We make upper-limb components and sell them to prosthetic workshops through dealers; we have no low-priced electric hand.
We need a basic one: right side, adult size, one powered movement (open and close), delivered on a handle so that dealers can show it without a patient.

1. Volume is 1,000 a year. Works cost is to stay under 480 euros with the handle, without electrodes.
2. At least 60 N between thumb and fingertips, adjustable by the fitter. At least 80 mm opening. Full stroke within 1.2 s.
3. It carries 2 kg in the gloved grip and 200 N hung on hooked fingers. Any one digit alone takes the full grip force at its tip.
4. The grip must stay when the current fails. A helper must still be able to prise it open without power, with no more than 150 N at the tips.
5. Supply is nominally 7.4 V and 15 W.
6. It goes under our inner shell and glove, which keep out water: at most 145 mm from wrist joint to highest fingertip, and 65 mm across the palm. The handle is at most 175 mm long. Everything together weighs at most 750 g.
7. The wrist is turned by hand, at least 80 degrees each way. It stays where it is set, and its end stops take 6 N m.
8. Patients' sockets end in a 50 mm tube with a seat 44.6 mm in bore and 11 mm deep, and three radial M3 screws 4.7 mm below the rim. The handle needs the same end.
9. The hand obeys two skin electrodes, whose lead has a five-pole M8 plug, or the person holding the handle. No patient may be connected while it charges.
10. We mill, turn, grind and assemble. Regular suppliers offer castings, forgings, mouldings, sheet work, gears, springs, laminates, printed parts, heat treatment, coatings and circuit boards.

**Design reasoning**

**What the hand must withstand**

Gripping force acts on levers of up to about 67 mm at the knuckle and 51 mm at the thumb pivot. So 60 N of pinch needs up to 60 × 0.118 = 7.1 N m at the knuckle. A bag of 200 N in the bend of the closed fingers pulls 43 mm from the knuckle: 8.6 N m, held without current. Prising at 150 N, square to the digits, allows 17.7 N m at most. The overload release must therefore lie between the drive's peak and that figure.

**Design decisions**

1. **One motor for all five digits.** A motor of the size chosen weighs 46 g. Five would add 184 g to an estimated 590 g and pass 750 g, besides the cost. One knuckle shaft and a cross rod 12 mm from it carry all four fingers. A link from the rod swings the thumb nearly one to one.

2. **The drive lies across the palm.** It is 48 mm long. Standing on the wrist plate it would reach 53 mm, where the knuckle now is, and the gears that turn the motion across the palm would still have to go above it. Laid across, the knuckle is at 52.8 mm and the fingertips reach 129 mm.

3. **Gearing for grip and speed.** The bought coreless motor, 22 × 24.2 mm, gives 13.6 mN m at 2 A. Two planetary stages of 9.375:1, a 50/19 spur pair and a 45/10 sector make 1,041:1.
   - Peak: (13.6 − 0.5) mN m × 1,041 × 0.64 = 8.7 N m, or 74 N of pinch. The trimmer sets 20 to 67 N.
   - Rated: 3.0 N m.
   - Free speed: 60,000 / 1,041 = 58 deg/s, so 48.9 degrees take 0.85 s.

4. **A spring lock holds the grip.** A self-locking worm is under 50 % efficient. Even with only the last spur stage after it, 13.6 mN m × 1,041 × 0.5 × 0.92 gives 6.5 N m, short of the 7.1. Instead, a coil of 0.2 mm wire presses on the 10 mm bore of a hardened ring. The motor's fork winds it smaller and it slides; torque from the fingers spreads it and it grips. It costs 0.5 mN m.

5. **A cone clutch limits overload.** Two disc springs press the gear wheel between two 24-degree cones with 810 N. Flat faces at that radius would slip at 1.2 N m, below the 2.1 N m the drive brings there. The cones slip at 2.4 to 3.2 N m as grease friction runs from 0.06 to 0.08. At the knuckle that is 10.8 to 14.4 N m: above the bag's 8.6, below the 17.7 for prising square to the digits.

6. **Frame of cut plates.** At 1,000 a year, cut sheet avoids casting tools.
   - Near cheek: 2.5 mm S355. Far cheek: 2 mm 42CrMo4. Both are joggled inward to hold the thumb post.
   - Motor plate: 4 mm 7075. Gear housing: 5 mm 6061.
   - The 24 mm drive sleeve aligns near cheek and motor plate. Dowels carry that alignment to housing and far cheek, so gear centres don't depend on screws.
   - Shafts turn slowly (the layshaft at 43 rpm), so bronze bushes are enough.

7. **Digits of flat cores in moulded covers.** Middle, index and thumb cores are 3 mm 7075. Ring and little cores are 42CrMo4: the little finger hangs on the ends of shaft and rod, and snagged alone until the clutch slips at 12.6 N m, its core is estimated to bear 730 MPa, against 503 for 7075. ABS half shells are bonded and screwed on. Index and middle finger stand 13 mm apart, with the thumb midway, for a three-point grip.

8. **Stops without sensors.** A steel sleeve on the cross rod lands in a seat on the near cheek's horn and ends opening. Contact with the thumb ends closing. The controller finds both from motor current, so no encoder is needed.

9. **Wrist.** An aluminium spigot turns in an acetal socket that fits the given seat. A 26 × 3 mm O-ring gives the friction. A steel peg at 16.5 mm radius meets the ends of a groove: 6 / 0.0165 = 364 N.

10. **Handle.** Battery and board sit back to back on one carrier in the 44 mm bore, which keeps the handle to 155 mm. Two 16 mm buttons work the hand. The end cap has a single M8 socket for either electrode lead or charging adapter, so a patient must be unplugged before charging.

11. **Leads.** Two 1.2 mm motor leads leave a notch in the drive cap, pass under the sleeve and go down a lined bore in the wrist. Service loops let the board be drawn out. No two plugs on the board are alike.

**Bought parts**

Motor, two-cell 900 mAh pack, buttons, switch, lamp, connectors, disc springs, O-ring, dowels, clip, pads, standoffs, nuts, washers and screws.

**Making**

- Cheeks, motor plate, housing, cores, link, carrier, clamp ring and battery clamp: laser-cut, bent where needed. Bearing and dowel holes are finished in jigs afterwards, since cut edges don't hold such fits.
- Wrist plate and socket, tube, end cap, sleeve, bushes, spacers, shafts and rod: turned, with milling where needed. Hardened journals are ground.
- Suns, planets, spur gears and sector: 16MnCr5, hobbed and case-hardened. The annulus is broached.
- Shells and drive cap: injection moulded. Each shell parts at its seam. One far shell serves both index and middle finger.
- Board: two-layer FR4.

**Assembly**

1. Bond and screw the shells to their cores. Press in bushes, pins and dowels.
2. Join thumb and link. Stack middle finger, sector, spacer, rod, link and index finger on the knuckle shaft.
3. Screw the motor into the sleeve; from the other end insert lock, planetary stages and output bush.
4. Grease the clutch, run it in and set it on a torque gauge.
5. Fit near cheek and drive to the wrist plate, then gripper, motor plate, clutch, pinion, housing and far cheek. Tighten the plate screws last.
6. Add ring and little finger, drive cap, wrist socket, O-ring and clamp ring.
7. Build battery and board on the end cap. Fit buttons and hand to the tube, plug in, close and test.

For service, three screws free the end cap with battery and board; once the motor is unplugged, three more free the hand.

**Check against the brief**

- Cost: not costed yet; to be summed from quotes before release, against 480 euros. One motor, cut plates, the shared shell and the missing encoder serve it.
- Pinch: 67 N set, by calculation; the efficiency of 0.64 is to be tested.
- Opening: 96 mm against 80, met. Stroke: 0.85 s at free speed; the controller slows the motor before the open end and at low force settings, so 1.2 s is to be tested.
- 2 kg: to be tested with the glove. The bare shells have no pads and hold about half as much on a wide bottle.
- 200 N hung: 8.6 N m against a lowest slip of 10.8; to be tested with the lock.
- One digit alone: 77 N gives about 135 MPa in the index core and 125 MPa in the thumb core, against 503; met for these and for the middle core, which has the index core's outline. The ring core's stress is to be worked out. For the little finger, the rod's estimated 390 MPa is to be tested.
- Grip without current: to be tested. The lock's hold depends on grease friction; at 0.04 it is estimated at 9.5 mN m, where the slipping clutch asks about 8.5, and 9.7 at its strongest. There the lock would slip first, so before release its coil needs another turn, and the fork a groove 0.2 mm longer.
- Prising: 14.4 / (0.92 × 0.118) = 133 N with gear friction, if pulled square to fingers and thumb. Pulled straight apart, closed digits need more and pass 150 N: their levers shrink to about 73 mm together, so even the weakest clutch asks 10.8 / (0.92 × 0.073) = 161 N, and the strongest 214 N; not met. A softer clutch would risk dropping the bag, so before release the drive needs a disconnect between lock and fingers that a helper works by hand through the glove; its room and cost are to be worked out, prising and hold under the bag to be tested. The disconnect isn't in the model that follows yet.
- Power: 2 A × 7.4 V = 14.8 W for the motor and about 0.2 W for the electronics; at the limit with no margin at nominal voltage, and a freshly charged pack at 8.4 V can exceed it briefly, with up to 2 A × 8.4 V = 16.8 W for the motor. The 15 W is asked at the nominal 7.4 V, so the 2 A limit stands.
- Size: 129 mm high against 145, 56 mm across against 65, handle 155 mm against 175; met.
- Mass: estimated 590 g, nearer 640 g summed by pieces, against 750; met as drawn, to be weighed with the disconnect.
- Wrist: 90 degrees each way against 80, met. Friction, about 2.4 N m, is to be tested. So is the end stop, where 6 N m presses on the acetal with about 45 MPa.
- Socket fit: 44.5 mm in the 44.6 mm bore, 11 mm deep, three M3 screws 4.7 mm below the rim; met.
- Electrode plug and charging rule: met, as the one five-pole M8 socket takes either lead or adapter. Control by electrodes and buttons is wired, but to be tested.

Weak spots, still open:
- The last gear pair's flanks are estimated at 1,460 MPa against 1,500; a wider pair is to be worked out and run for endurance.
- The near cheek keeps only 2.6 mm over the layshaft bush; its stress at clutch slip is to be worked out.
- Forcing the thumb alone until the clutch slips brings its core to about 425 to 565 MPa, gear friction included. With the clutch at its strongest the core yields, at 503, so it needs 42CrMo4, at 750. The little finger's core, forced alone, yields even at the clutch's middle torque: 730 / 0.92 = 793 MPa against 750, and 907 at the strongest. It needs the knuckle shaft's temper, at 1,250. Neither change is in the model yet.
- Wear of 0.02 mm on each clutch cone takes about 9 % of the spring force; the nut can restore it.

design.py (build123d, millimetres) builds the pieces and their assembly, and ends with product, the parts list, where each made piece names the folder of its shop programs. Its other words: bodies: what moves as one, the first standing still; joins: how the copies of a body hold; joints: a tree, each at 0 in the pose drawn; holds_by: the pair that keeps a setting, or hand, or load; stops: copies that meet at the end of a range; loops: pins that close a linkage; couples: gears, screws, belts and cables; cables: drawn only; order: each copy with the way it comes from, and how far; show: about six seconds of the product at work; stands: false if it is held, hung or bolted down; mounted: what a wall, door or bench holds; in_place: wound, tied or threaded where it sits; carries: the load of its use; yearly: how many are made in a year; spec: the ratings, loads, sizes and flows of such a product; drives: what moves each axis; tools: tool points with their payload. Part 1 of 3:

FILE: design.py
"""Single-motor electric prosthetic hand, right side, on its demonstration handle.

A motor across the palm turns the four fingers through a no-back lock, two planetary stages, a slip clutch and two
spur stages; a link swings the thumb against index and middle finger.
x runs across the palm from little finger to index, the palm faces -y. Plates and digits are drawn in the
palm's (y, z), with heights above the rim of the tube, and their own z lies along x.
"""
from collections import namedtuple
from functools import cache
from math import acos, asin, atan2, cos, degrees, hypot, pi, radians, sin, sqrt, tan

from build123d import *


Eye = namedtuple("Eye", "centre r")  # a round end that an outline wraps
Gear = namedtuple("Gear", "module teeth shift addendum", defaults=[1])
ON_BASE = (Align.CENTER, Align.CENTER, Align.MIN)
FLIP = Rot(180, 0, 0)


def polar(r, angle, about=(0, 0)):
    return about[0] + r * cos(radians(angle)), about[1] + r * sin(radians(angle))


def bearing(a, b):
    return degrees(atan2(b[1] - a[1], b[0] - a[0]))


def distance(a, b):
    return hypot(b[0] - a[0], b[1] - a[1])


def crossing(a, ra, b, rb):
    """The point ra from a and rb from b, on the left of the line from a to b."""
    d = distance(a, b)
    return polar(ra, bearing(a, b) + degrees(acos((ra**2 + d**2 - rb**2) / (2 * ra * d))), a)


# ---------------------------------------------------------------- fits
RUN = 0.04  # off the shaft of a running fit
BUSH_RUN = 0.06  # off a journal whose bush closes by 0.02 as it is pressed in
SLIP = 0.03  # off the shaft of a fit that is pushed together
BOND = 0.04  # off a ring that is bonded in its seat
PRESS = 0.025  # on a bush that is pressed in
PIN_PRESS = 0.02  # off the hole of a dowel that is pressed in
PIN_SLIDE = 0.02  # on the width of a slot for a stock dowel
FLOAT = 0.1  # end play between machined faces
PLAY = 0.3  # clearance that has to outlast cut plates
LEAD_IN = 0.3  # chamfer at the mouth of a seat
PITCH = {1.6: 0.35, 2: 0.4, 2.5: 0.45, 3: 0.5, 4: 0.7, 8: 0.5, 16: 1}  # M8 and M16 are fine threads
CLEAR = {1.6: 1.8, 2: 2.2, 2.5: 2.7, 3: 3.2}
SINK = {2: 4.5, 2.5: 5.6, 3: 6}

# ---------------------------------------------------------------- axes and gearing
DRIVE = (-5.8, 22)
KNUCKLE = (12, 52.8)
THUMB = (-39.3, 53.4)
ROD_R, ROD_ANGLE = 12, 120
ROD = polar(ROD_R, ROD_ANGLE)  # cross rod, from the knuckle
TAIL = polar(12.5, 300)  # link pin, from the thumb pivot
ROD_AT = (KNUCKLE[0] + ROD[0], KNUCKLE[1] + ROD[1])
TAIL_AT = (THUMB[0] + TAIL[0], THUMB[1] + TAIL[1])
LINK_LENGTH = distance(ROD_AT, TAIL_AT)
# Suns, planets and spur gears are case-hardened, and run in molybdenum grease. At the peak torque the flanks bear 1160 MPa
# on the second sun, 1270 in the first spur stage and 1460 in the second; case-hardened flanks endure 1500.
SUN, PLANET, ANNULUS = Gear(0.3, 8, 0.55, 0.8), Gear(0.3, 29, 0), Gear(0.3, 67, 0, 1.2)  # the annulus by its tooth spaces
PINION, WHEEL = Gear(0.5, 19, 0), Gear(0.5, 50, 0)
LAY_PINION, SECTOR = Gear(0.8, 10, 0.4, 0.85), Gear(0.8, 45, -0.4)
BACKLASH = 0.06  # off each gear's teeth, in modules
ORBIT = ANNULUS.module * (ANNULUS.teeth - PLANET.teeth) / 2  # the sun's shift makes up its half tooth
FIRST_CENTRES = PINION.module * (PINION.teeth + WHEEL.teeth) / 2
SECOND_CENTRES = SECTOR.module * (LAY_PINION.teeth + SECTOR.teeth) / 2
LAYSHAFT = crossing(DRIVE, FIRST_CENTRES, KNUCKLE, SECOND_CENTRES)
STAGE_RATIO = 1 + ANNULUS.teeth / SUN.teeth
RATIO = STAGE_RATIO**2 * WHEEL.teeth / PINION.teeth * SECTOR.teeth / LAY_PINION.teeth
MOTOR_RPM, MOTOR_RATED, MOTOR_PEAK = 10000, 0.005, 0.0136  # free speed at 7.4 V; N m; peak at the limit of 2 A
LOCK_DRAG = 0.0005  # N m
EFFICIENCY = 0.64  # 0.89 a planetary stage, 0.92 the output bush, 0.96 and 0.92 the spur stages
OPENING, CLOSING = 36, 12.9
WRIST_SWING = 90

# ---------------------------------------------------------------- places across the palm (x)
MIDDLE_X, OUTER_PITCH, INDEX_PITCH = -1.5, 14, 13  # index and middle finger stand closer, so that the thumb meets both
LITTLE_X, RING_X, INDEX_X = MIDDLE_X - 2 * OUTER_PITCH, MIDDLE_X - OUTER_PITCH, MIDDLE_X + INDEX_PITCH
THUMB_X = (MIDDLE_X + INDEX_X) / 2
CORE_T, NEAR_T, FAR_T, LINK_T = 3, 2.5, 2, 3
NEAR_X = -11  # outer face of the near cheek
EAR_X = -4.5  # outer face of its thumb ear
LINK_X, LINK_TAIL_X = 5.2, THUMB_X - CORE_T / 2 - 2 * FLOAT - LINK_T  # the link's eyes, on the cross rod and on the thumb
MOTOR_PLATE_X, MOTOR_PLATE_T, HOUSING_T = 9.5, 4, 5
HOUSING_X = MOTOR_PLATE_X + MOTOR_PLATE_T
FAR_X = HOUSING_X + HOUSING_T  # inner face of the far cheek
FAR_EAR_X = 10.1  # inner face of its thumb ear
PINION_W, WHEEL_W, SECTOR_W, GEAR_FLOAT = 3.7, 3.5, 8, 0.5
PINION_X, WHEEL_X = FAR_X - GEAR_FLOAT - PINION_W, FAR_X - GEAR_FLOAT - WHEEL_W
SECTOR_X = -7.3

# ---------------------------------------------------------------- digits: (y, z, corner radius) from their pivots
FINGER_T, THUMB_T, SHELL_EDGE, SEAM = 8, 9.6, 2.3, 0.25
CORE_INSET, CORE_GAP, DRAFT = 1.4, 0.15, 1.5
SHELL_SCREW, SHELL_BORE, SHELL_FLOOR = 1.6, 3.5, 1
Digit = namedtuple("Digit", "outline thick root screws ring ring_d step")
FINGER = Digit(
    outline=[Eye((0, 0), 7.9), (2, 14.5, 10), (-5, 36, 5), (-27.5, 55.7, 6), Eye((-45.4, 57.7), 2.7), (-42.8, 50.9, 3), (-33, 49, 1.5),
             (-14.3, 32.5, 1.5), (-10.2, 18.7, 3), (-11.7, 10.5, 8)],
    thick=FINGER_T, root=[(-14, 4.5), (-7, 3.7), (8, 15.5)], screws=[(-31.8, 53.3), (-9.5, 34)], ring=ROD, ring_d=6.8, step=None)
RING = Digit(
    outline=[Eye((0, 0), 6.4), (1.3, 13.7, 10), (-1.3, 19.2, 10), (-7.4, 37.4, 5), (-27.4, 54.6, 6), Eye((-43, 57.6), 2.6), (-39.8, 51, 3),
             (-31.6, 48.3, 1.5), (-15.2, 33, 1.5), (-10.3, 19.2, 3), (-10.9, 9, 6)],
    thick=FINGER_T, root=[(-14, 9.5), (-7, 9.5), (-2, 13.3), (8, 13.3)], screws=[(-30, 51.7), (-11.2, 35)], ring=ROD, ring_d=6.8, step=[(0, 22), (-9, 13)])
LITTLE = Digit(
    outline=[Eye((0, 0), 4.4), (-2.2, 14.2, 10), (-9.4, 32.6, 5), (-21.2, 47.8, 5), Eye((-35.6, 51), 2.6), (-33.6, 45.8, 3), (-25.2, 42.6, 1.5),
             (-14.8, 27.7, 1.5), (-10.8, 14.8, 3), (-10.9, 8.5, 5)],
    thick=FINGER_T, root=[(-14, 9.5), (-7, 9.5), (-4, 13.5), (8, 13.5)], screws=[(-24, 45.5), (-12.2, 30)], ring=ROD, ring_d=6.8, step=[(-2.5, 19.5), (-9, 13)])
THUMB_DIGIT = Digit(
    outline=[Eye(TAIL, 5.4), (8.2, 3.6, 7), (-17.8, 33.2, 2), (-18.2, 44.5, 3), Eye((-22.2, 45.5), 2.5), (-24.7, 30, 5), (-6.8, -1.9, 10)],
    thick=THUMB_T, root=[(-12, -1.6), (-4, -1.6), (3.4, 5.8), (10, 11.3)], screws=[(-21.8, 31.5), (-8.6, 13)], ring=(0, 0), ring_d=9.6, step=None)
STEP_DEPTH, SCOOP_D, SCOOP_DEPTH = 1.2, 16, 1.6
KEYHOLE_W, KEYHOLE_TOP, KEYHOLE_DEPTH = 4, 4.6, 1.5  # above the cross rod, in the middle finger's near shell
LINK_RELIEF, LINK_RELIEF_DEPTH = [Eye(ROD, 4.7), (-16, 12.8), (-16, -1), (-6, -1)], 1.5  # in the index finger's near shell
NUT_RELIEF, NUT_RELIEF_DEPTH = [Eye(ROD, 4.5), (-14, 10), (-14, 5), (-6, 5)], 2.7  # in the little finger's near shell, for a socket spanner
THUMB_PAD, PAD_EDGE = [(-14.5, 25.8), (-17.85, 33.6), (-18.2, 43.4), (-21, 45.6), (-20.4, 33.2)], 0.4  # a flat as wide as the thumb, for both fingertips

# ---------------------------------------------------------------- knuckle, cross rod, link and thumb post
Bush = namedtuple("Bush", "bore seat length flange_d flange_t")
KNUCKLE_BUSH = Bush(7, 8.5, SECTOR_X - PLAY - NEAR_X, 10.5, 1)
THUMB_BUSH = Bush(7, 8.5, CORE_T, 10, FAR_EAR_X - 2 * FLOAT - THUMB_X - CORE_T / 2)
LAY_BUSH = Bush(4, 6, NEAR_T, 8, 0.8)
FAR_BUSH = Bush(4, 6, FAR_T, 7.5, 0.8)  # for pinion, layshaft and knuckle shaft
SQUARE, SQUARE_R = 4.4, 1  # drives pinion and clutch hub
# The little finger stands on the ends of knuckle shaft and cross rod. Blocked alone until the clutch slips (12.6 N m), it bends the
# shaft with 650 MPa and the rod with 1090, and the ring core's lobes bear 530; their steels yield at 1250, 1500 and 750.
LOBES, LOBE_R, LOBE_MINOR, SHAFT_END_D = 6, 2.1, 5.6, 5.5  # round flutes in the journal's end, for the ring core
SLOT_W, SLOT_DEPTH = 1, 0.9
SPLINE, SPLINE_MAJOR, SPLINE_MINOR = Gear(0.5, 16, 0.2), 8.8, 7.2  # stub teeth on the knuckle shaft, for sector and driven cores
MASTER_W, MASTER_R = 1.5, 3.5  # one tooth is cut off, and its gap left out of the bores: sector and cores go on one way only
HUB_SPACER_D = 10.6  # clears the link at full opening
GAP, INDEX_GAP = OUTER_PITCH - CORE_T, INDEX_PITCH - CORE_T  # between two cores
CONE_D, CONE_BODY_D, CONE_SMALL_D, CONE_COLLAR = 10, 9, 7, 2.5
LITTLE_PIN_D, LITTLE_PIN = 3, 2.5
SPACER_D = 10
ROD_D, ROD_SLEEVE_D, LINK_BORE, LINK_COLLAR_D = 5, 6.5, 5.5, 7.2
ROD_LITTLE_D, ROD_INDEX_D = 4, 4.5  # the rod's seats in the two outer cores
ROD_NUT, NUT_T, ROD_SCREW, ROD_TAP = 3, 2.4, 3, 7
WASHER_T, ROD_WASHER_D, THUMB_WASHER_D = 0.5, 6, 7  # the nut covers its washer
LINK_EYES, LINK_NECK = (4.2, 3.8), 2.9  # the eyes swing, greased, on hardened and ground journals
CRANK_AT, CRANK_ANGLE, CRANK_R = 7.5, 11, 6  # the link's set toward the thumb's near side
PIN_D, PIN_HEAD_D, PIN_HEAD_T, CLIP_D, CLIP_T, CLIP_GROOVE = 4, 6, 0.8, 3.2, 0.6, 0.65  # groove for a DIN 6799 clip
PIN_GRIP = LINK_T + CORE_T + 4 * FLOAT
POST_D, POST_SPIGOT_D, THUMB_SCREW = 9, 4.7, 3  # the spigots stand in reamed holes of both ears, and clock the cheeks; the far ear is clamped on 16 mm2 of the journal's end
KNUCKLE_SPACER = NEAR_X - KNUCKLE_BUSH.flange_t - PLAY - (RING_X + CORE_T / 2)
LINK_COLLAR = INDEX_X - CORE_T / 2 - (LINK_X + LINK_T + 2 * FLOAT)

# ---------------------------------------------------------------- drive unit: motor, lock and planetary gear in one sleeve
MOTOR_D, MOTOR_LENGTH, MOTOR_PILOT, MOTOR_SHAFT, MOTOR_FLAT = 22, 24.2, (7, 1), (2, 2.6), 0.75  # coreless motor of size 2224
MOTOR_SCREWS = [polar(6, a) for a in (90, 210, 330)]  # M2 on its 12 mm circle
MOTOR_X, WEB_T = -0.2, 1.6  # the motor's face, and the sleeve's web that it is screwed to
SLEEVE_D, SLEEVE_BORE, GEAR_BORE, SLEEVE_OUT_X, FLANGE_D, FLANGE_T, FLANGE_CUT = 24, 22.1, 22.4, -22.5, 35, 1, -5
FLANGE_SCREWS, FLANGE_HOLE = [polar(15.2, a) for a in (50, 175)], 2.4
# No-back lock: a coil that is wound down onto the fork presses on the ring's bore. Turned by the motor, the fork pulls it by a tang: it
# contracts and slides at 0.5 mN m, under any grip and friction, and takes the cam along. Turned by the fingers, the cam pushes that tang:
LOCK_BORE, LOCK_WIRE, LOCK_TURNS, LOCK_FREE_D, THIRDS = 10, 0.2, 12, 11.8, (0, 120, 240)
CAM_LUG, TANG_ANGLE, FORK_WINDOW = 20, 31, 42  # degrees to each side of the cam's lug
TANG_BEND, TANG_TIP_R = 2 * LOCK_WIRE, 3.6
CAM_D, CAM_HUB_D, CAM_W, CAM_FILLET = 9.4, 5.4, 2.9, 0.8
FORK_D, FORK_T, FORK_HUB, FORK_LIP, FORK_BORE, FORK_MOUTH = 9.8, 0.5, (6.6, 0.7), 0.2, CAM_HUB_D + FLOAT, 4.5
FORK_BRIDGE, FORK_FILLET = 4.5, 1.6  # what the windows leave of the fork's floor and hub
CAM_TOE, CAM_RECESS_D = FORK_T, 7  # the lugs reach on through the floor, so that they can't ride over the lower tang
PLANET_W, SUN_W, PLANET_PIN, DISC_T, THRUST_T, THRUST_BORE = 2.3, 4, (3, 4), 1.7, 0.3, 3.8
CARRIER_D, CARRIER_RIM, ANNULUS_BORE, SUN_SEAT_MINOR, OUTPUT_BUSH_W, OUTPUT_BOSS_D = 17, (18.6, 0.5), 19.7, 2.2, 1.3, 7.6
LOCK_X = MOTOR_X + WEB_T
FORK_X = LOCK_X + 2 * FLOAT
CAM_X = FORK_X + FORK_T + FLOAT / 2
THRUST_X = CAM_X + CAM_W + FLOAT / 2
ANNULUS_X = THRUST_X + THRUST_T
PLANET_X = [ANNULUS_X + FLOAT + k * (PLANET_W + DISC_T + 2 * FLOAT) for k in (0, 1)]
DISC_X = [x + PLANET_W + FLOAT for x in PLANET_X]  # of the first and the output carrier
OUTPUT_BUSH_X = DISC_X[1] + CARRIER_RIM[1] + FLOAT
SLEEVE_IN_X = OUTPUT_BUSH_X + OUTPUT_BUSH_W
CAP_X, CAP_D, CAP_LENGTH, CAP_WALL, CAP_EDGE = -27, 26.2, 9.5, 1, 2
BEAD, BEAD_W, BEAD_AT, BEAD_RAMP = 0.35, 1.2, 8.3, 0.2  # snap bead in the cap, from its face
CAP_TABS, TAB_HALF, TAB_LENGTH, CAP_SLIT = (50, 170), 15, 6, 0.8  # two slit tabs carry the bead, in degrees from the lead notch
SHUT_OFF = 3  # lean of the slits' and the notch's flanks, along which the mould's halves shut on each other
CAP_RIBS, CAP_RIB = (25, 110, 200, 260, 320), 0.9  # they rest on the sleeve and keep the cap off the motor's tabs
KEY_ANGLE, KEY_W, KEY_DEPTH, KEY_RIB = 290, 2.5, 2, 0.6  # a pair of longer ribs stands in a notch of the sleeve, so that the cap can't turn
LEAD_ANGLE, LEAD_R, LEAD_NOTCH, LEAD_D = 216, 13, 4, 1.2  # where the motor leads leave the cap

# ---------------------------------------------------------------- slip clutch, layshaft and sector
# Two nested disc springs clamp the wheel between two hardened cones, which run in the gears' grease. At 810 N and its friction of 0.07
# they slip at 2.8 N m (2.4 at 0.06, 3.2 at 0.08), against 2.1 at the peak of the drive: 110 N between the tips prise the hand open without
# current. The springs work on the flat of their curve: 0.02 of wear on each cone takes 9 % of the force, which the nut can take up.
CLUTCH_D, CLUTCH_CONE, CLUTCH_ANGLE, CLUTCH_HEX = 21, 1, 24, 9
CLUTCH_THREAD, CLUTCH_NUT_D, CLUTCH_NUT_T, CLUTCH_NUT_SLOT, CLUTCH_BOSS_D = 8, 10, 2.3, 0.6, 7
SPRING_D, SPRING_BORE, SPRING_T, SPRING_DISH, SPRINGS = 20, 8.2, 0.6, 0.2, 2  # to DIN 2093, dished 0.7 when free
SPRING_FITTED = SPRINGS * SPRING_T + SPRING_DISH
LAY_D = 6
SECTOR_HUB, SECTOR_SPAN = 6.5, (196, 268)
SECTOR_POCKET_D, SECTOR_FILLET, SECTOR_WEB = 14.6, 0.5, MIDDLE_X - CORE_T / 2 - SECTOR_X  # its teeth reach on under the middle finger's core

# ---------------------------------------------------------------- frame
PLATE_TOP, MOTOR_PLATE_TOP = 5, 34.5
FOOT = PLATE_TOP + 0.2  # the plates hang on their screws, clear of the wrist plate
FOOT_SCREWS = [(-15.3, 8.7), (6, 8.7)]
LUG_T, LUG_W, LUG_TOP = 4.5, 6, 11.6
LUG_X = (NEAR_X + NEAR_T + LUG_T / 2, MOTOR_PLATE_X - LUG_T / 2)
Arm = namedtuple("Arm", "root way half edges joggle bend_r thick rise ear_r")  # a cheek's thumb arm, joggled inward to its ear
NEAR_ARM = Arm(root=(-20, 41), way=135, half=7, edges=(-2, 9.5), joggle=28, bend_r=3, thick=NEAR_T, rise=EAR_X - NEAR_X, ear_r=4.7)
FAR_ARM = Arm(root=(-18, 42.3), way=152, half=5.5, edges=(-4.7, 4.7), joggle=28, bend_r=4, thick=FAR_T, rise=FAR_X - FAR_EAR_X, ear_r=4.7)
ROD_OPEN = polar(ROD_R, ROD_ANGLE - OPENING, KNUCKLE)
HORN_SEAT_R = (ROD_SLEEVE_D + PLAY) / 2  # the opening stop: a seat that fits the rod's sleeve
HORN_SEAT = polar(-PLAY / 2, ROD_ANGLE - OPENING - 90, ROD_OPEN)
HORN = [(15.3, 46, 8), (23.5, 55, 6), (20.5, 68.4, 2), (15.2, 68.4, 0.6), (15.2, 62.5), (11, 60.5, 4)]
NEAR_OUTLINE = [(-23.3, FOOT, 5.5), (10.5, FOOT, 2), (10.5, 30, 8), *HORN, (-5.5, 43.7, 9)]
FAR_OUTLINE = [(-21.2, 34, 2), (-21.2, 27.5, 4), (-16.5, 22, 6), (-16.5, 15.5, 3), (-13, 12.3, 2), (11, 11, 3), (11.5, 31, 8), Eye(KNUCKLE, 4.6), (5.5, 49.2, 2), (-3, 49, 8), (-10, 46.5, 5)]
MOTOR_PLATE_OUTLINE = [(-19, FOOT, 3.5), (10, FOOT, 2), (11.5, MOTOR_PLATE_TOP, 3), (-26.5, MOTOR_PLATE_TOP, 1.5), (-26.5, 21.2, 1), (-23.3, 19.7, 1), (-19.6, 11.5, 4)]
CLUTCH_GAP = 10.8  # in the top of the motor plate, for the clutch nut
HOUSING_OUTLINE = [(-14, 12.3, 1.5), (10, 11.9, 2), (11, 33.5, 2), (-20.5, 33.5, 2), (-22.7, 21, 3)]
CASE_SCREWS = [(-17.9, 29.7), (7.6, 29.6), (7.3, 14.8)]
# Gear housing and far cheek each sit on the long dowel by a reamed hole, and are clocked on a second dowel by a slot that points at it.
LONG_DOWEL, SHORT_DOWEL, CHEEK_DOWEL, DOWEL_D = (8.2, 22.2), (-20.3, 22.7), (-13.3, 17), 2
DOWEL_SLOT = (DOWEL_D + PLAY, DOWEL_D + PIN_SLIDE)  # its length takes up the scatter of the dowels' distance
GEAR_ROOM = 0.5

# ---------------------------------------------------------------- wrist
PLATE_D, PLATE_T, NECK_D = 42.5, 3, 39.5
SPIGOT_D, SOCKET_T = 26, 11
LEAD_BORE, LEAD_WAY, LEAD_FLANGE_D, LEAD_FLANGE_T = 9, 7.5, 11.5, 1  # the bush that lines the leads' way and passes their plug
LEAD_SEAT_D = LEAD_FLANGE_D + 2 * PLAY
# The friction ring is squeezed 23 % between socket and clamp ring, by about 220 N; it takes about 2.4 N m to turn the wrist.
O_RING, O_SEAT_D, O_SEAT_DEPTH = (SPIGOT_D, 3), 34, 2.2
CLAMP_D, CLAMP_T, CLAMP_BORE, CLAMP_TAP = 38, 3, LEAD_BORE + 2 * PLAY, 6
CLAMP_SCREWS = [polar(9, a) for a in (30, 150, 270)]
STOP_R, STOP_ANGLE, STOP_D, STOP_TOP, STOP_HEAD_D, STOP_HEAD_T = 16.5, -90, 2.5, 13.6, 3.6, 2.6
PEG_D, PEG_OUT, PEG_IN, TRACK_W, TRACK_DEPTH = 4.5, 2, 3, 4.8, 2.3  # the steel peg on the stop screw's end, and its track
TRACK_HALF = WRIST_SWING - degrees((TRACK_W - PEG_D + SLIP) / 2 / STOP_R)

# ---------------------------------------------------------------- handle, with its buttons toward its own -y
RIM = 155  # height of the handle
HANDLE_TURN = -17
TUBE_D, TUBE_WALL, SEAT_D, SEAT_GAP = 50, 3, 44.6, 0.1
END_FLANGE, END_HEIGHT, END_DECK, END_RECESS_D = 3, 13, 2, 33
RADIAL_ANGLES, RADIAL_Z, RADIAL_TAP, RADIAL_SINK = (-90, 30, 150), (END_FLANGE + 4.7, RIM - 4.7), 7, 6.5
BUTTON_Z, BUTTON_D, BEZEL_D, BUTTON_SEAT, BUTTON_STROKE = (RIM - 47.5, RIM - 78.5), 16, 18.5, 24.4, 1.2  # M16 x 1 panel buttons, screwed into the wall
BUTTON_DEPTH = 15
SWITCH_AT, SWITCH_HOLE = (0, 4.5), (19.2, 12.9)
JACK_AT, JACK_THREAD, JACK_HOLE = (4.8, -9.4), 8, 8.2  # one M8 socket, IEC 61076-2-104, takes either the electrodes' lead or the adapter's
LAMP_AT, LAMP_THREAD, LAMP_HOLE = (-6.4, -9.6), 5, 5.1
SWITCH_RELIEF_D = 2.5  # drilled corners, for the switch's square body
SWITCH_RELIEFS = [(SWITCH_AT[0] + i * (SWITCH_HOLE[0] / 2 - 0.7), SWITCH_AT[1] + k * (SWITCH_HOLE[1] / 2 - 0.7)) for i in (-1, 1) for k in (-1, 1)]
CARRIER_T, CARRIER_Y, CARRIER_HALF, CARRIER_TOP = 1.5, 1, 21, 118
GUIDE_HALF = 21.5  # the carrier's top, which the tube steadies
WINDOW_HALF, WINDOW_TOP, FOOT_END = 11.5, 29.5, -8.6
CARRIER_SCREWS, CARRIER_TAP = [(s * 18.2, -5.2) for s in (-1, 1)], 7.5
WING_Z, WING_H, CLINCH_D = (76, 100), 11, 4.2
BATTERY, BATTERY_Z, FOAM_T, LINER_T = (29, 14.5, 54), 48, 1, 0.8  # two 14500 cells side by side
WING_X = BATTERY[0] / 2 + 0.3 - CARRIER_T  # where the wings' bends start
STRAP_T, STRAP_W, STRAP_FOOT, STRAP_HOLE = 1, 12, 10, 6
STRAP_HALF = BATTERY[2] / 2 + 0.3 + STRAP_T
STRAP_SCREWS = [BATTERY_Z + BATTERY[2] / 2 + s * (STRAP_HALF + STRAP_HOLE) for s in (-1, 1)]
BOARD, BOARD_TOP, BOARD_T, BOARD_CORNER, BOARD_Z, STANDOFF = 36, 30, 1.6, 2, 48.5, 4  # it runs on above its screws for the charger
BOARD_HOLES = [(i * 14.5, k * 14.5) for i in (-1, 1) for k in (-1, 1)]
TRIMMER, TRIMMER_HOLE = (14.3, 7.6), 3  # sets the grip force, with a 2 mm driver through a hole in the tube
TRIMMER_SPOT_D, TRIMMER_SEAT = 4, 19.3  # the spot face on which that hole starts, and its height over the tube's axis
SOUNDER, SOUND_HOLE = (-12.4, 23.5), 3  # warns of a low battery
SOUND_ANGLE, SOUND_Z = -120, [BOARD_Z + TRIMMER[1] - 5 * k for k in range(3)]  # radial holes in the tube, below the buttons
Series = namedtuple("Series", "name pitch ends wide socket_h plug_h")
PH, ZH = Series("PH", 2, 1.9, 4.5, 6, 8), Series("ZH", 1.5, 1.5, 3.5, 4.5, 5.6)  # JST
Socket = namedtuple("Socket", "piece series ways at turn")  # no two are alike, so no plug fits another's place
SOCKETS = {"motor": Socket("Two-way", PH, 2, (-6.5, 13.5), 0), "battery": Socket("Three-way", PH, 3, (-6, -13.5), 0), "base": Socket("Four-way", PH, 4, (4.8, -13.5), 0),
           "open button": Socket("Open button", ZH, 2, (0.25, 13.5), 0), "close button": Socket("Close button", ZH, 3, (6.5, 13.5), 0),
           "electrodes": Socket("Electrode", ZH, 5, (14.6, 0), 90)}


# ================================================================ sketches
def outline(nodes):
    """A face, anticlockwise through corners (x, y), rounded corners (x, y, r) and eyes."""
    rounds = [n if isinstance(n, Eye) else Eye(n[:2], 0) for n in nodes]
    sides = []
    for a, b in zip(rounds, rounds[1:] + rounds[:1]):
        way = bearing(a.centre, b.centre) + degrees(asin((a.r - b.r) / distance(a.centre, b.centre)))
        sides.append([polar(a.r, way - 90, a.centre), polar(b.r, way - 90, b.centre), way])
    arcs = []
    for node, before, after in zip(nodes, sides[-1:] + sides[:-1], sides):
        if not isinstance(node, Eye) and len(node) == 3:
            back = node[2] * abs(tan(radians(after[2] - before[2]) / 2))
            before[1], after[0] = polar(-back, before[2], node), polar(back, after[2], node)
        if isinstance(node, Eye) or len(node) == 3:
            arcs.append((before[1], after[0], polar(1, before[2])))
    with BuildSketch(mode=Mode.PRIVATE) as sketch:
        with BuildLine():
            for start, end, _ in sides:
                Line(start, end)
            for start, end, tangent in arcs:
                TangentArc(start, end, tangent=tangent)
        make_face()
    face = sketch.face()
    return face if face.normal_at().Z > 0 else -face


def chamfered(corners):
    """The points of a half section (r, z), in which (r, z, c) is a corner broken by c."""
    points = []
    for before, corner, after in zip(corners[-1:] + corners[:-1], corners, corners[1:] + corners[:1]):
        points += [polar(corner[2], bearing(corner, n), corner) for n in (before, after)] if len(corner) == 3 else [corner]
    return points


def half_section(corners):
    return Plane.XZ * outline(chamfered(corners))


def turned(section):
    with BuildPart() as part:
        revolve(half_section(section))
    return part.part


def ring_section(outer, bore, length, edge=0.2):
    return [(bore / 2, 0, edge), (outer / 2, 0, edge), (outer / 2, length, edge), (bore / 2, length, edge)]


def seats(places, d, z, below=False):
    """Reamed holes through the piece in hand, with a lead-in at its upper or lower face z."""
    with Locations([Pos(*p, z) * (FLIP if below else Pos()) for p in places]):
        CounterSinkHole(d / 2, d / 2 + LEAD_IN, counter_sink_angle=90)


def tip_radius(gear):
    return gear.module * (gear.teeth / 2 + gear.addendum + gear.shift)


def gear_face(gear, backlash=BACKLASH):
    """Involute teeth, 20 degrees, with a tooth on +x."""
    m, count, shift, _ = gear
    alpha, step = radians(20), 360 / count
    base, root, tip = m * count / 2 * cos(alpha), m * (count / 2 - 1.25 + shift), tip_radius(gear)
    involute = lambda r: tan(acos(base / r)) - acos(base / r)
    half = lambda r: degrees((pi / 2 + 2 * shift * tan(alpha) - backlash) / count + tan(alpha) - alpha - involute(max(r, base)))
    low = max(base, root)
    flank = (low, low + 0.45 * (tip - low), tip)
    with BuildLine(mode=Mode.PRIVATE) as tooth:
        for side in (-1, 1):
            ThreePointArc(*(polar(r, side * half(r)) for r in flank))
            if root < base:
                Line(polar(root, side * half(root)), polar(base, side * half(base)))
        RadiusArc(polar(tip, -half(tip)), polar(tip, half(tip)), -tip)
        RadiusArc(polar(root, half(root)), polar(root, step - half(root)), -root)
    face = Face(Wire([edge.rotate(Axis.Z, k * step) for k in range(count) for edge in tooth.edges()]))
    return face if face.normal_at().Z > 0 else -face


@cache
def toothed_bore(gear, minor, backlash=0):
    """Inner teeth that take this gear's, with their tips on the minor diameter."""
    with BuildSketch(mode=Mode.PRIVATE) as bore:
        add(gear_face(gear, backlash))
        Circle(minor / 2)
    return bore.face()


def master_tooth():
    return outline([(MASTER_R, -MASTER_W / 2), (SPLINE_MAJOR, -MASTER_W / 2), (SPLINE_MAJOR, MASTER_W / 2), (MASTER_R, MASTER_W / 2)])


@cache
def spline_bore():
    with BuildSketch(mode=Mode.PRIVATE) as bore:
        add(gear_face(SPLINE, backlash=0))
        Circle(SPLINE_MAJOR / 2 + FLOAT, mode=Mode.INTERSECT)
        add(master_tooth(), mode=Mode.SUBTRACT)
        Circle(SPLINE_MINOR / 2)
    return bore.face()


def square_face(less=0):
    with BuildSketch(mode=Mode.PRIVATE) as square:
        RectangleRounded(SQUARE - less, SQUARE - less, SQUARE_R)
    return square.face()


def flutes(more=0):
    with BuildSketch(mode=Mode.PRIVATE) as sketch:
        with PolarLocations(LOBE_MINOR / 2 + LOBE_R, LOBES):
            Circle(LOBE_R + more)
    return sketch.sketch


def lobed_bore():
    with BuildSketch(mode=Mode.PRIVATE) as bore:
        Circle(KNUCKLE_BUSH.bore / 2)
        add(flutes(), mode=Mode.SUBTRACT)
    return bore.face()


def hexagon(flats):
    """With flats toward +x and -x."""
    return outline([polar(flats / sqrt(3), a) for a in range(30, 390, 60)])


def cut_to(face, low, high):
    """Takes all that lies outside this face off a length of the shaft in hand."""
    with BuildSketch(mode=Mode.PRIVATE) as waste:
        Circle(10)
        add(face, mode=Mode.SUBTRACT)
    extrude(Pos(0, 0, low) * waste.sketch, high - low, dir=(0, 0, 1), mode=Mode.SUBTRACT)


def in_mesh(gear, centre, turned, other, other_centre):
    """The turn of the other gear at which its teeth lie in this one's gaps."""
    way = bearing(centre, other_centre)
    return way + 180 + 180 / other.teeth - (turned - way) * gear.teeth / other.teeth


def shifted(points, by):
    return [(x + by[0], y + by[1]) for x, y in points]


# ================================================================ handle
TUBE_SECTION = [(SEAT_D / 2, END_FLANGE, 0.3), (TUBE_D / 2, END_FLANGE, 0.3), (TUBE_D / 2, RIM, 0.4), (SEAT_D / 2, RIM, 0.3), (SEAT_D / 2, RIM - SOCKET_T),
                (TUBE_D / 2 - TUBE_WALL, RIM - SOCKET_T), (TUBE_D / 2 - TUBE_WALL, END_HEIGHT + 1), (SEAT_D / 2, END_HEIGHT + 1)]


def radial(r, angle, z):
    """A place on a round wall, its z pointing outward."""
    return Plane((*polar(r, angle), z), x_dir=(0, 0, 1), z_dir=(*polar(1, angle), 0)).location


def make_forearm_tube():
    with BuildPart() as tube:
        revolve(half_section(TUBE_SECTION))
        with Locations([radial(TUBE_D / 2, a, z) for a in RADIAL_ANGLES for z in RADIAL_Z]):
            CounterSinkHole(CLEAR[3] / 2, RADIAL_SINK / 2, 2 * TUBE_WALL, 90)
        with Locations([radial(TUBE_D / 2, -90, z) for z in BUTTON_Z]):
            CounterBoreHole(BUTTON_D / 2, BEZEL_D / 2 + 0.25, TUBE_D / 2 - BUTTON_SEAT, 3 * TUBE_WALL)
        with Locations(Plane.XZ.offset(TUBE_D / 2).location * Pos(TRIMMER[0], BOARD_Z + TRIMMER[1])):
            CounterBoreHole(TRIMMER_HOLE / 2, TRIMMER_SPOT_D / 2, TUBE_D / 2 - TRIMMER_SEAT, TUBE_D / 2)
        with Locations([radial(TUBE_D / 2, SOUND_ANGLE, z) for z in SOUND_Z]):
            Hole(SOUND_HOLE / 2, 2 * TUBE_WALL)
    return tube.part


SOCKET_SECTION = [(SPIGOT_D / 2, O_SEAT_DEPTH - SOCKET_T), (O_SEAT_D / 2, O_SEAT_DEPTH - SOCKET_T), (O_SEAT_D / 2, -SOCKET_T, 0.2), ((SEAT_D - SEAT_GAP) / 2, -SOCKET_T, 0.15),
                  ((SEAT_D - SEAT_GAP) / 2, 0, 0.5), (SPIGOT_D / 2, 0, 0.5)]


def stop_track():
    with BuildSketch(mode=Mode.PRIVATE) as track:
        SlotArc(Edge.make_circle(STOP_R, start_angle=-TRACK_HALF, end_angle=TRACK_HALF).rotate(Axis.Z, STOP_ANGLE - HANDLE_TURN), TRACK_W)
    return track.face()


def make_wrist_socket():
    with BuildPart() as socket:
        revolve(half_section(SOCKET_SECTION))
        extrude(stop_track(), TRACK_DEPTH, dir=(0, 0, -1), mode=Mode.SUBTRACT)
        with Locations([radial(SEAT_D / 2, a, RADIAL_Z[1] - RIM) for a in RADIAL_ANGLES]):
            Hole(1.5, RADIAL_TAP)
    return socket.part


END_CAP_SECTION = [(END_RECESS_D / 2, 0, 0.5), (TUBE_D / 2, 0, 0.6), (TUBE_D / 2, END_FLANGE), ((SEAT_D - SEAT_GAP) / 2, END_FLANGE), ((SEAT_D - SEAT_GAP) / 2, END_HEIGHT, 0.5),
                   (0, END_HEIGHT), (0, END_HEIGHT - END_DECK), (END_RECESS_D / 2, END_HEIGHT - END_DECK)]


def make_end_cap():
    with BuildPart() as cap:
        revolve(half_section(END_CAP_SECTION))
        with BuildSketch(Plane.XY.offset(END_HEIGHT)):
            with Locations(SWITCH_AT):
                Rectangle(*SWITCH_HOLE)
            with Locations(SWITCH_RELIEFS):
                Circle(SWITCH_RELIEF_D / 2)
            with Locations(JACK_AT):
                Circle(JACK_HOLE / 2)
            with Locations(LAMP_AT):
                Circle(LAMP_HOLE / 2)
        extrude(amount=-END_DECK, mode=Mode.SUBTRACT)
        with Locations([radial(SEAT_D / 2, a, RADIAL_Z[0]) for a in RADIAL_ANGLES]):
            Hole(1.5, (TUBE_D - END_RECESS_D) / 2)
        with Locations([(*p, END_HEIGHT) for p in CARRIER_SCREWS]):
            Hole(1.25, CARRIER_TAP)
    return cap.part


def carrier_back():
    """The upright of the carrier between its bends, in the handle's (x, z)."""
    low = END_HEIGHT + 2 * CARRIER_T
    right = [(WINDOW_HALF, WINDOW_TOP, 2), (WINDOW_HALF, low), (CARRIER_HALF, low), (CARRIER_HALF, WING_Z[0] - 4, 3), (WING_X, WING_Z[0] - 4, 1.5),
             (WING_X, WING_Z[1] + 4, 1.5), (GUIDE_HALF, WING_Z[1] + 4, 3), (GUIDE_HALF, CARRIER_TOP, 3)]
    with BuildSketch(mode=Mode.PRIVATE) as back:
        add(outline(right + [(-x, *rest) for x, *rest in right[::-1]]))
        with Locations(shifted(BOARD_HOLES, (0, BOARD_Z)) + [(0, z) for z in STRAP_SCREWS]):
            Circle(CLINCH_D / 2, mode=Mode.SUBTRACT)
    return back.face()


def carrier_feet():
    """The two feet beyond their bend, in the handle's (x, y)."""
    start = CARRIER_Y - CARRIER_T
    with BuildSketch(mode=Mode.PRIVATE) as feet:
        add(outline([(WINDOW_HALF, start), (WINDOW_HALF, FOOT_END, 1.5), (CARRIER_HALF, FOOT_END, 3.8), (CARRIER_HALF, start)]))
        mirror(about=Plane.YZ)
        with Locations(CARRIER_SCREWS):
            Circle(CLEAR[2.5] / 2, mode=Mode.SUBTRACT)
    return feet.sketch


def make_carrier():
    t = CARRIER_T
    with BuildPart() as carrier:
        extrude(Plane.XZ.offset(-CARRIER_Y) * carrier_back(), t, dir=(0, 1, 0))
        extrude(Pos(0, 0, END_HEIGHT) * carrier_feet(), t, dir=(0, 0, 1))
        for x in (WINDOW_HALF, -CARRIER_HALF):
            with BuildSketch(Plane.YZ.offset(x)):
                with Locations((CARRIER_Y - t, END_HEIGHT + 2 * t)):
                    Circle(2 * t)
                    Circle(t, mode=Mode.SUBTRACT)
                    Rectangle(2 * t, 2 * t, align=(Align.MIN, Align.MAX), mode=Mode.INTERSECT)
            extrude(amount=CARRIER_HALF - WINDOW_HALF)
        with BuildSketch(Plane.XY.offset(WING_Z[0])):
            with Locations((WING_X, CARRIER_Y + 2 * t)):
                Circle(2 * t)
                Circle(t, mode=Mode.SUBTRACT)
                Rectangle(2 * t, 2 * t, align=(Align.MIN, Align.MAX), mode=Mode.INTERSECT)
            with Locations((WING_X + t, CARRIER_Y + 2 * t)):
                Rectangle(t, WING_H - 2 * t, align=Align.MIN)
            mirror(about=Plane.YZ)
        extrude(amount=WING_Z[1] - WING_Z[0])
    return carrier.part


STRAP_HEIGHT = LINER_T + BATTERY[1] + FOAM_T + STRAP_T


def make_battery_clamp():
    t, end = STRAP_T, STRAP_HALF + STRAP_FOOT
    right = [(end, 0), (end, t), (STRAP_HALF, t, t), (STRAP_HALF, STRAP_HEIGHT, 2 * t)]
    under = [(STRAP_HALF - t, STRAP_HEIGHT - t, t), (STRAP_HALF - t, 0, 2 * t)]
    left = [(-x, *rest) for x, *rest in right[::-1] + under[::-1]]
    with BuildPart() as clamp:
        extrude(Plane.XZ * outline(right + left + under), STRAP_W / 2, both=True)
        with Locations([(s * (STRAP_HALF + STRAP_HOLE), 0, t) for s in (-1, 1)]):
            Hole(CLEAR[2.5] / 2)
    return clamp.part


def make_controller_board():
    with BuildPart() as board:
        with BuildSketch():
            with Locations((0, BOARD_TOP)):
                RectangleRounded(BOARD, BOARD / 2 + BOARD_TOP, BOARD_CORNER, align=(Align.CENTER, Align.MAX))
            with Locations(BOARD_HOLES):
                Circle(CLEAR[2.5] / 2, mode=Mode.SUBTRACT)
        extrude(amount=BOARD_T)
    return board.part


# ================================================================ wrist
SPIGOT_R, SPIGOT_END = (SPIGOT_D - 3 * RUN) / 2, -SOCKET_T - FLOAT
LEAD_SEAT_FLOOR = SPIGOT_END + LEAD_FLANGE_T + FLOAT


def wrist_plate_section(top):
    return [(LEAD_BORE / 2, LEAD_SEAT_FLOOR), (LEAD_SEAT_D / 2, LEAD_SEAT_FLOOR), (LEAD_SEAT_D / 2, SPIGOT_END, 0.3), (SPIGOT_R, SPIGOT_END, 0.3), (SPIGOT_R, 0), (NECK_D / 2, 0),
            (NECK_D / 2, PLATE_TOP - PLATE_T), (PLATE_D / 2, PLATE_TOP - PLATE_T, 0.3), (PLATE_D / 2, top), (LEAD_BORE / 2, top)]


def drill_point(r):
    """The height of the peg's seat, which ends in a drill's point, at that radius."""
    return PEG_IN + (PEG_D / 2 - r) / tan(radians(59))


def lugs():
    with BuildSketch(mode=Mode.PRIVATE) as sketch:
        with Locations([(x, y) for x in LUG_X for y, _ in FOOT_SCREWS]):
            RectangleRounded(LUG_T, LUG_W, 0.5)
    return sketch.sketch


def make_wrist_plate():
    with BuildPart() as plate:
        revolve(half_section(wrist_plate_section(PLATE_TOP)))
        extrude(Pos(0, 0, PLATE_TOP) * lugs(), LUG_TOP - PLATE_TOP)
        with BuildSketch(Plane.YZ):
            with Locations(FOOT_SCREWS):
                Circle(1.5)
        extrude(amount=PLATE_D / 2, both=True, mode=Mode.SUBTRACT)
        with Locations((*polar(STOP_R, STOP_ANGLE), PLATE_TOP)):
            Hole(CLEAR[STOP_D] / 2, PLATE_TOP + 1)
        with Locations(polar(STOP_R, STOP_ANGLE)):
            add(turned([(0, 0), (PEG_D / 2, 0), (PEG_D / 2, PEG_IN), (0, drill_point(0))]), mode=Mode.SUBTRACT)
        with Locations([Pos(*p, SPIGOT_END) * FLIP for p in CLAMP_SCREWS]):
            Hole(1.25, CLAMP_TAP)
    return plate.part


def clamp_ring_face():
    with BuildSketch(mode=Mode.PRIVATE) as face:
        Circle(CLAMP_D / 2)
        Circle(CLAMP_BORE / 2, mode=Mode.SUBTRACT)
        with Locations(CLAMP_SCREWS):
            Circle(CLEAR[2.5] / 2, mode=Mode.SUBTRACT)
    return face.face()


def make_clamp_ring():
    with BuildPart() as ring:
        extrude(clamp_ring_face(), CLAMP_T)
    return ring.part


LEAD_BUSH_R, LEAD_BUSH_ENDS = (LEAD_BORE - FLOAT) / 2, (-CLAMP_T - 0.5, PLATE_TOP - SPIGOT_END + 0.5)
LEAD_BUSH_SECTION = [(LEAD_WAY / 2, LEAD_BUSH_ENDS[0], 0.3), (LEAD_BUSH_R, LEAD_BUSH_ENDS[0], 0.2), (LEAD_BUSH_R, 0), (LEAD_FLANGE_D / 2, 0), (LEAD_FLANGE_D / 2, LEAD_FLANGE_T),
                     (LEAD_BUSH_R, LEAD_FLANGE_T), (LEAD_BUSH_R, LEAD_BUSH_ENDS[1], 0.2), (LEAD_WAY / 2, LEAD_BUSH_ENDS[1], 0.3)]


def make_lead_bush():
    return turned(LEAD_BUSH_SECTION)


STOP_TIP, STOP_THREAD_END, PEG_R = 0.5 - PEG_OUT, STOP_TOP - STOP_HEAD_T, (PEG_D - SLIP) / 2
STOP_SECTION = [(0, STOP_TIP), (STOP_D / 2, STOP_TIP, 0.3), (STOP_D / 2, STOP_THREAD_END), (STOP_HEAD_D / 2, STOP_THREAD_END, 0.2), (STOP_HEAD_D / 2, STOP_TOP, 0.3), (0, STOP_TOP)]
PEG_SECTION = [(STOP_D / 2, -PEG_OUT), (PEG_R, -PEG_OUT, 0.2), (PEG_R, drill_point(PEG_R)), (STOP_D / 2, drill_point(STOP_D / 2))]


def make_stop_peg():
    return turned(PEG_SECTION)


def make_stop_screw():
    with BuildPart() as screw:
        revolve(half_section(STOP_SECTION))
        with Locations((0, 0, STOP_TOP)):
            Box(2 * STOP_HEAD_D, SLOT_W, 2 * SLOT_DEPTH, mode=Mode.SUBTRACT)
    return screw.part


# ================================================================ frame
def arm_stub(arm):
    """The corners of a cheek's outline at the first bend of its arm."""
    upper, lower = (polar(arm.half, arm.way + side, arm.root) for side in (-90, 90))
    return [polar(-0.5, arm.way, upper), upper, lower, polar(-1.6, arm.way, lower)]


def joggle_web(rise, angle, bend_r, thick):
    """The straight length between the two bends of a joggle."""
    return (rise - (2 * bend_r + thick) * (1 - cos(radians(angle)))) / sin(radians(angle))


def joggle_run(rise, angle, bend_r, thick):
    return (2 * bend_r + thick) * sin(radians(angle)) + joggle_web(rise, angle, bend_r, thick) * cos(radians(angle))


def web_length(arm):
    return joggle_web(arm.rise, arm.joggle, arm.bend_r, arm.thick)


def web_face(arm):
    return outline([(0, -arm.half), *((web_length(arm), edge) for edge in arm.edges), (0, arm.half)])


def ear_face(arm):
    pivot = polar(distance(arm.root, THUMB), bearing(arm.root, THUMB) - arm.way, (-joggle_run(arm.rise, arm.joggle, arm.bend_r, arm.thick), 0))
    return outline([(0, arm.edges[0]), Eye(pivot, arm.ear_r), (0, arm.edges[1])])


def joggled_cheek(face, arm):
    """The plate with its arm: a bend up, the web, a bend back, the ear."""
    root = Pos(*arm.root) * Rot(0, 0, arm.way)
    first, second = Pos(0, 0, arm.thick + arm.bend_r), Pos(web_length(arm), 0, -arm.bend_r)  # the axes of the two bends
    web = root * first * Rot(0, -arm.joggle, 0) * first.inverse()
    ear = web * second * Rot(0, arm.joggle, 0) * Pos(0, 0, arm.bend_r)
    edge = lambda low, high: Plane.YZ * outline([(low, 0), (high, 0), (high, arm.thick), (low, arm.thick)])
    with BuildPart(mode=Mode.PRIVATE) as cheek:
        extrude(face, arm.thick)
        revolve(root * edge(-arm.half, arm.half), Axis((root * first).position, -Plane(root).y_dir), arm.joggle)
        extrude(web * web_face(arm), arm.thick)
        revolve(web * Pos(web_length(arm), 0, 0) * edge(*arm.edges), Axis((web * second).position, Plane(root).y_dir), arm.joggle)
        extrude(ear * ear_face(arm), arm.thick)
    return cheek.part

def near_cheek_face(bore=SLEEVE_D):
    with BuildSketch(mode=Mode.PRIVATE) as face:
        add(outline(NEAR_OUTLINE + arm_stub(NEAR_ARM)))
        for centre, r in ((DRIVE, bore / 2), (polar(LEAD_R, LEAD_ANGLE, DRIVE), LEAD_NOTCH / 2), (HORN_SEAT, HORN_SEAT_R)):
            with Locations(centre):
                Circle(r, mode=Mode.SUBTRACT)
    return face.face()


def make_near_cheek():
    with BuildPart() as cheek:
        add(joggled_cheek(near_cheek_face(), NEAR_ARM))
        seats([KNUCKLE], KNUCKLE_BUSH.seat, 0, below=True)
        seats([LAYSHAFT], LAY_BUSH.seat, NEAR_T)
        seats([THUMB], POST_SPIGOT_D, NEAR_ARM.rise + NEAR_T)
        with Locations(shifted(FLANGE_SCREWS, DRIVE)):
            Hole(1)
        with Locations([Pos(*p) * FLIP for p in FOOT_SCREWS]):
            CounterSinkHole(CLEAR[3] / 2, SINK[3] / 2, NEAR_T + 1, 90)
    return cheek.part


def dowel_slot_face(place):
    with BuildSketch(mode=Mode.PRIVATE) as slot:
        with Locations(place):
            SlotOverall(*DOWEL_SLOT, rotation=bearing(place, LONG_DOWEL))
    return slot.face()


def dowel_slot(plate, place, z, thick):
    """A slot through the plate in hand, with a lead-in at its lower face z."""
    extrude(Pos(0, 0, z) * dowel_slot_face(place), thick, dir=(0, 0, 1), mode=Mode.SUBTRACT)
    chamfer(plate.edges(Select.LAST).group_by(Axis.Z)[0], LEAD_IN)


def far_cheek_face():
    return outline(FAR_OUTLINE + arm_stub(FAR_ARM))


def make_far_cheek():
    """Its outer face lies at z = 0."""
    with BuildPart() as cheek:
        add(joggled_cheek(far_cheek_face(), FAR_ARM))
        mirror(about=Plane.XY, mode=Mode.REPLACE)
        seats([KNUCKLE], FAR_BUSH.seat, -FAR_T, below=True)
        seats([LAYSHAFT, DRIVE], FAR_BUSH.seat, 0)
        seats([LONG_DOWEL], DOWEL_D, -FAR_T, below=True)
        dowel_slot(cheek, CHEEK_DOWEL, -FAR_T, FAR_T)
        seats([THUMB], POST_SPIGOT_D, -FAR_ARM.rise - FAR_T, below=True)
        with Locations(CASE_SCREWS):
            CounterSinkHole(CLEAR[2.5] / 2, SINK[2.5] / 2, counter_sink_angle=90)
    return cheek.part


def motor_plate_face(bore=SLEEVE_D):
    with BuildSketch(mode=Mode.PRIVATE) as face:
        add(outline(MOTOR_PLATE_OUTLINE))
        with Locations(DRIVE):
            Circle(bore / 2, mode=Mode.SUBTRACT)
        with Locations((LAYSHAFT[0], MOTOR_PLATE_TOP)):
            Rectangle(CLUTCH_GAP, CLUTCH_GAP, mode=Mode.SUBTRACT)
    return face.face()


def make_motor_plate():
    with BuildPart() as plate:
        extrude(motor_plate_face(), MOTOR_PLATE_T)
        seats([SHORT_DOWEL, LONG_DOWEL], DOWEL_D - PIN_PRESS, MOTOR_PLATE_T)
        for places, d in ((FOOT_SCREWS, CLEAR[3]), (CASE_SCREWS, 2.5)):
            with Locations(places):
                Hole(d / 2)
    return plate.part


RECESS_D, RECESS_DEPTH = SLEEVE_D + 2 * PLAY, SLEEVE_IN_X - HOUSING_X + GEAR_ROOM  # for the end of the drive unit


def gear_housing_face():
    with BuildSketch(mode=Mode.PRIVATE) as face:
        add(outline(HOUSING_OUTLINE))
        for centre, gear in ((DRIVE, PINION), (LAYSHAFT, WHEEL)):
            with Locations(centre):
                Circle(tip_radius(gear) + GEAR_ROOM, mode=Mode.SUBTRACT)
    return face.face()


def make_gear_housing():
    with BuildPart() as housing:
        extrude(gear_housing_face(), HOUSING_T)
        with Locations(DRIVE):
            Cylinder(RECESS_D / 2, RECESS_DEPTH, align=ON_BASE, mode=Mode.SUBTRACT)
        seats([LONG_DOWEL], DOWEL_D, 0, below=True)
        dowel_slot(housing, SHORT_DOWEL, 0, HOUSING_T)
        seats([CHEEK_DOWEL], DOWEL_D - PIN_PRESS, HOUSING_T)
        with Locations(CASE_SCREWS):
            Hole(CLEAR[2.5] / 2)
    return housing.part


def bush_section(bush):
    bore, seat = bush.bore / 2, (bush.seat + PRESS) / 2
    return [(bore, -bush.flange_t, 0.2), (bush.flange_d / 2, -bush.flange_t), (bush.flange_d / 2, 0), (seat, 0), (seat, bush.length, 0.3), (bore, bush.length, 0.2)]


def make_knuckle_bush():
    return turned(bush_section(KNUCKLE_BUSH))


def make_layshaft_bush():
    return turned(bush_section(LAY_BUSH))


def make_far_bush():
    return turned(bush_section(FAR_BUSH))


def make_thumb_bush():
    return turned(bush_section(THUMB_BUSH))


def journal(bush):
    return (bush.bore - BUSH_RUN) / 2


# ================================================================ drive unit
GROOVE_AT, SLEEVE_R, PILOT_BORE = CAP_X + BEAD_AT, (SLEEVE_D - SLIP) / 2, MOTOR_PILOT[0]
SLEEVE_SECTION = [(SLEEVE_BORE / 2, SLEEVE_OUT_X), (SLEEVE_D / 2, SLEEVE_OUT_X, 0.4), (SLEEVE_D / 2, GROOVE_AT - BEAD_W / 2), (SLEEVE_D / 2 - BEAD, GROOVE_AT - BEAD_W / 2),
                  (SLEEVE_D / 2 - BEAD, GROOVE_AT + BEAD_W / 2), (SLEEVE_D / 2, GROOVE_AT + BEAD_W / 2), (SLEEVE_D / 2, NEAR_X - FLANGE_T), (FLANGE_D / 2, NEAR_X - FLANGE_T, 0.3),
                  (FLANGE_D / 2, NEAR_X), (SLEEVE_R, NEAR_X), (SLEEVE_R, SLEEVE_IN_X, 0.3), (GEAR_BORE / 2, SLEEVE_IN_X, 0.2), (GEAR_BORE / 2, LOCK_X), (PILOT_BORE / 2, LOCK_X),
                  (PILOT_BORE / 2, MOTOR_X), (SLEEVE_BORE / 2, MOTOR_X)]
FLANGE_FILLET = 2.6


def flange_cut():
    """What is taken off the flange to clear the wrist plate, the foot screws and the leads."""
    with BuildSketch(mode=Mode.PRIVATE) as cut:
        with Locations((0, FLANGE_CUT)):
            Rectangle(FLANGE_D + 10, FLANGE_D / 2, align=(Align.CENTER, Align.MAX))
        Circle(SLEEVE_D / 2, mode=Mode.SUBTRACT)
        fillet(cut.vertices().sort_by_distance((0, 0))[:2], FLANGE_FILLET)
    return cut.face()


def make_drive_sleeve():
    """It is the pilot that holds near cheek and motor plate in line."""
    with BuildPart() as sleeve:
        revolve(half_section(SLEEVE_SECTION))
        extrude(Pos(0, 0, NEAR_X) * flange_cut(), FLANGE_T, dir=(0, 0, -1), mode=Mode.SUBTRACT)
        with Locations(FLANGE_SCREWS):
            Hole(FLANGE_HOLE / 2)
        with Locations([(*p, LOCK_X) for p in MOTOR_SCREWS]):
            CounterSinkHole(CLEAR[2] / 2, SINK[2] / 2, WEB_T, 90)
        with Locations(Pos(*polar(SLEEVE_D / 2, LEAD_ANGLE + KEY_ANGLE), SLEEVE_OUT_X) * Rot(0, 0, LEAD_ANGLE + KEY_ANGLE)):
            Box(6, KEY_W, 2 * KEY_DEPTH, mode=Mode.SUBTRACT)
    return sleeve.part


CAP_BORE_R = SLEEVE_D / 2 + 0.05  # a short straight seat on the sleeve; the room behind it has draft


def cap_slot(angle, half, low):
    high = CAP_LENGTH + 1
    mouth = half + (high - low) * tan(radians(SHUT_OFF))
    return Rot(0, 0, angle) * Plane.YZ.location * outline([(-half, low, half / 2), (half, low, half / 2), (mouth, high), (-mouth, high)])


def cap_slots():
    """The notch for the leads and the slits beside the tabs, open toward the rim."""
    return [cap_slot(0, LEAD_NOTCH / 2, CAP_WALL + 0.3)] + [cap_slot(a + side * TAB_HALF, CAP_SLIT / 2, CAP_LENGTH - TAB_LENGTH) for a in CAP_TABS for side in (-1, 1)]


def cap_sections():
    """The cap's outside and the room in it, from its face at z = 0."""
    outer, lean = CAP_D / 2, CAP_LENGTH * tan(radians(0.6))
    skin = [(0, 0), (outer - lean, 0, CAP_EDGE), (outer + 0.05, CAP_LENGTH), (0, CAP_LENGTH)]
    room = [(0, CAP_WALL), (CAP_BORE_R - lean, CAP_WALL, CAP_EDGE - CAP_WALL), (CAP_BORE_R, SLEEVE_OUT_X - CAP_X), (CAP_BORE_R, CAP_LENGTH), (0, CAP_LENGTH)]
    return Plane.XZ * outline(skin), Plane.XZ * outline(room)


def make_drive_cap():
    skin, room = cap_sections()
    catch, crest, back = BEAD_AT - BEAD_W / 2 + 0.05, SLEEVE_D / 2 - BEAD, CAP_BORE_R + 0.3
    bead = [(crest, catch + BEAD_RAMP), (CAP_BORE_R, catch), (back, catch), (back, BEAD_AT + BEAD_W / 2), (CAP_BORE_R, BEAD_AT + BEAD_W / 2), (crest, BEAD_AT - 0.1)]
    rib_length = SLEEVE_OUT_X - CAP_X - CAP_WALL - FLOAT
    key = [(KEY_ANGLE, side * ((KEY_W - KEY_RIB) / 2 - FLOAT)) for side in (-1, 1)]
    with BuildPart() as cap:
        revolve(skin)
        revolve(room, mode=Mode.SUBTRACT)
        for angle in CAP_TABS:
            revolve(Rot(0, 0, angle - TAB_HALF) * half_section(bead), revolution_arc=2 * TAB_HALF)
        for places, wide, length in (([(a, 0) for a in CAP_RIBS], CAP_RIB, rib_length), (key, KEY_RIB, rib_length + KEY_DEPTH - FLOAT)):
            with BuildSketch(Plane.XY.offset(CAP_WALL)):
                with Locations([Rot(0, 0, a) * Pos(SLEEVE_D / 2 - CAP_RIB + 0.1, aside) for a, aside in places]):
                    Rectangle(CAP_RIB + 0.1, wide, align=(Align.MIN, Align.CENTER))
            extrude(amount=length)
        for slot in cap_slots():
            extrude(slot, CAP_D, mode=Mode.SUBTRACT)
    return cap.part


def d_face(d, flat):
    with BuildSketch(mode=Mode.PRIVATE) as face:
        Circle(d / 2)
        with Locations((flat, 0)):
            Rectangle(d, d, align=(Align.MIN, Align.CENTER), mode=Mode.SUBTRACT)
    return face.face()


FORK_TOP = THRUST_X - FLOAT - FORK_X
FORK_GROOVE = (CAM_X - FORK_X, FORK_TOP - FORK_LIP)  # for the coil


def fork_section(bore):
    hub_d, hub = FORK_HUB
    low, high = FORK_GROOVE
    return [(bore / 2, -hub), (hub_d / 2, -hub, 0.2), (hub_d / 2, 0), (FORK_D / 2, 0, 0.2), (FORK_D / 2, low), (CAM_D / 2, low), (CAM_D / 2, high), (FORK_D / 2, high),
            (FORK_D / 2, FORK_TOP), (bore / 2, FORK_TOP)]


def opposed_sectors(half_angle):
    return [outline([(0, 0), polar(FORK_D, middle - half_angle), polar(FORK_D, middle + half_angle)]) for middle in (0, 180)]


def floor_windows():
    x, y = FORK_BRIDGE / 2, FORK_BRIDGE / 2 * tan(radians(FORK_WINDOW))
    window = outline([(x, -y, FORK_FILLET), polar(FORK_D, -FORK_WINDOW), polar(FORK_D, FORK_WINDOW), (x, y, FORK_FILLET)])
    return [Rot(0, 0, middle) * window for middle in (0, 180)]
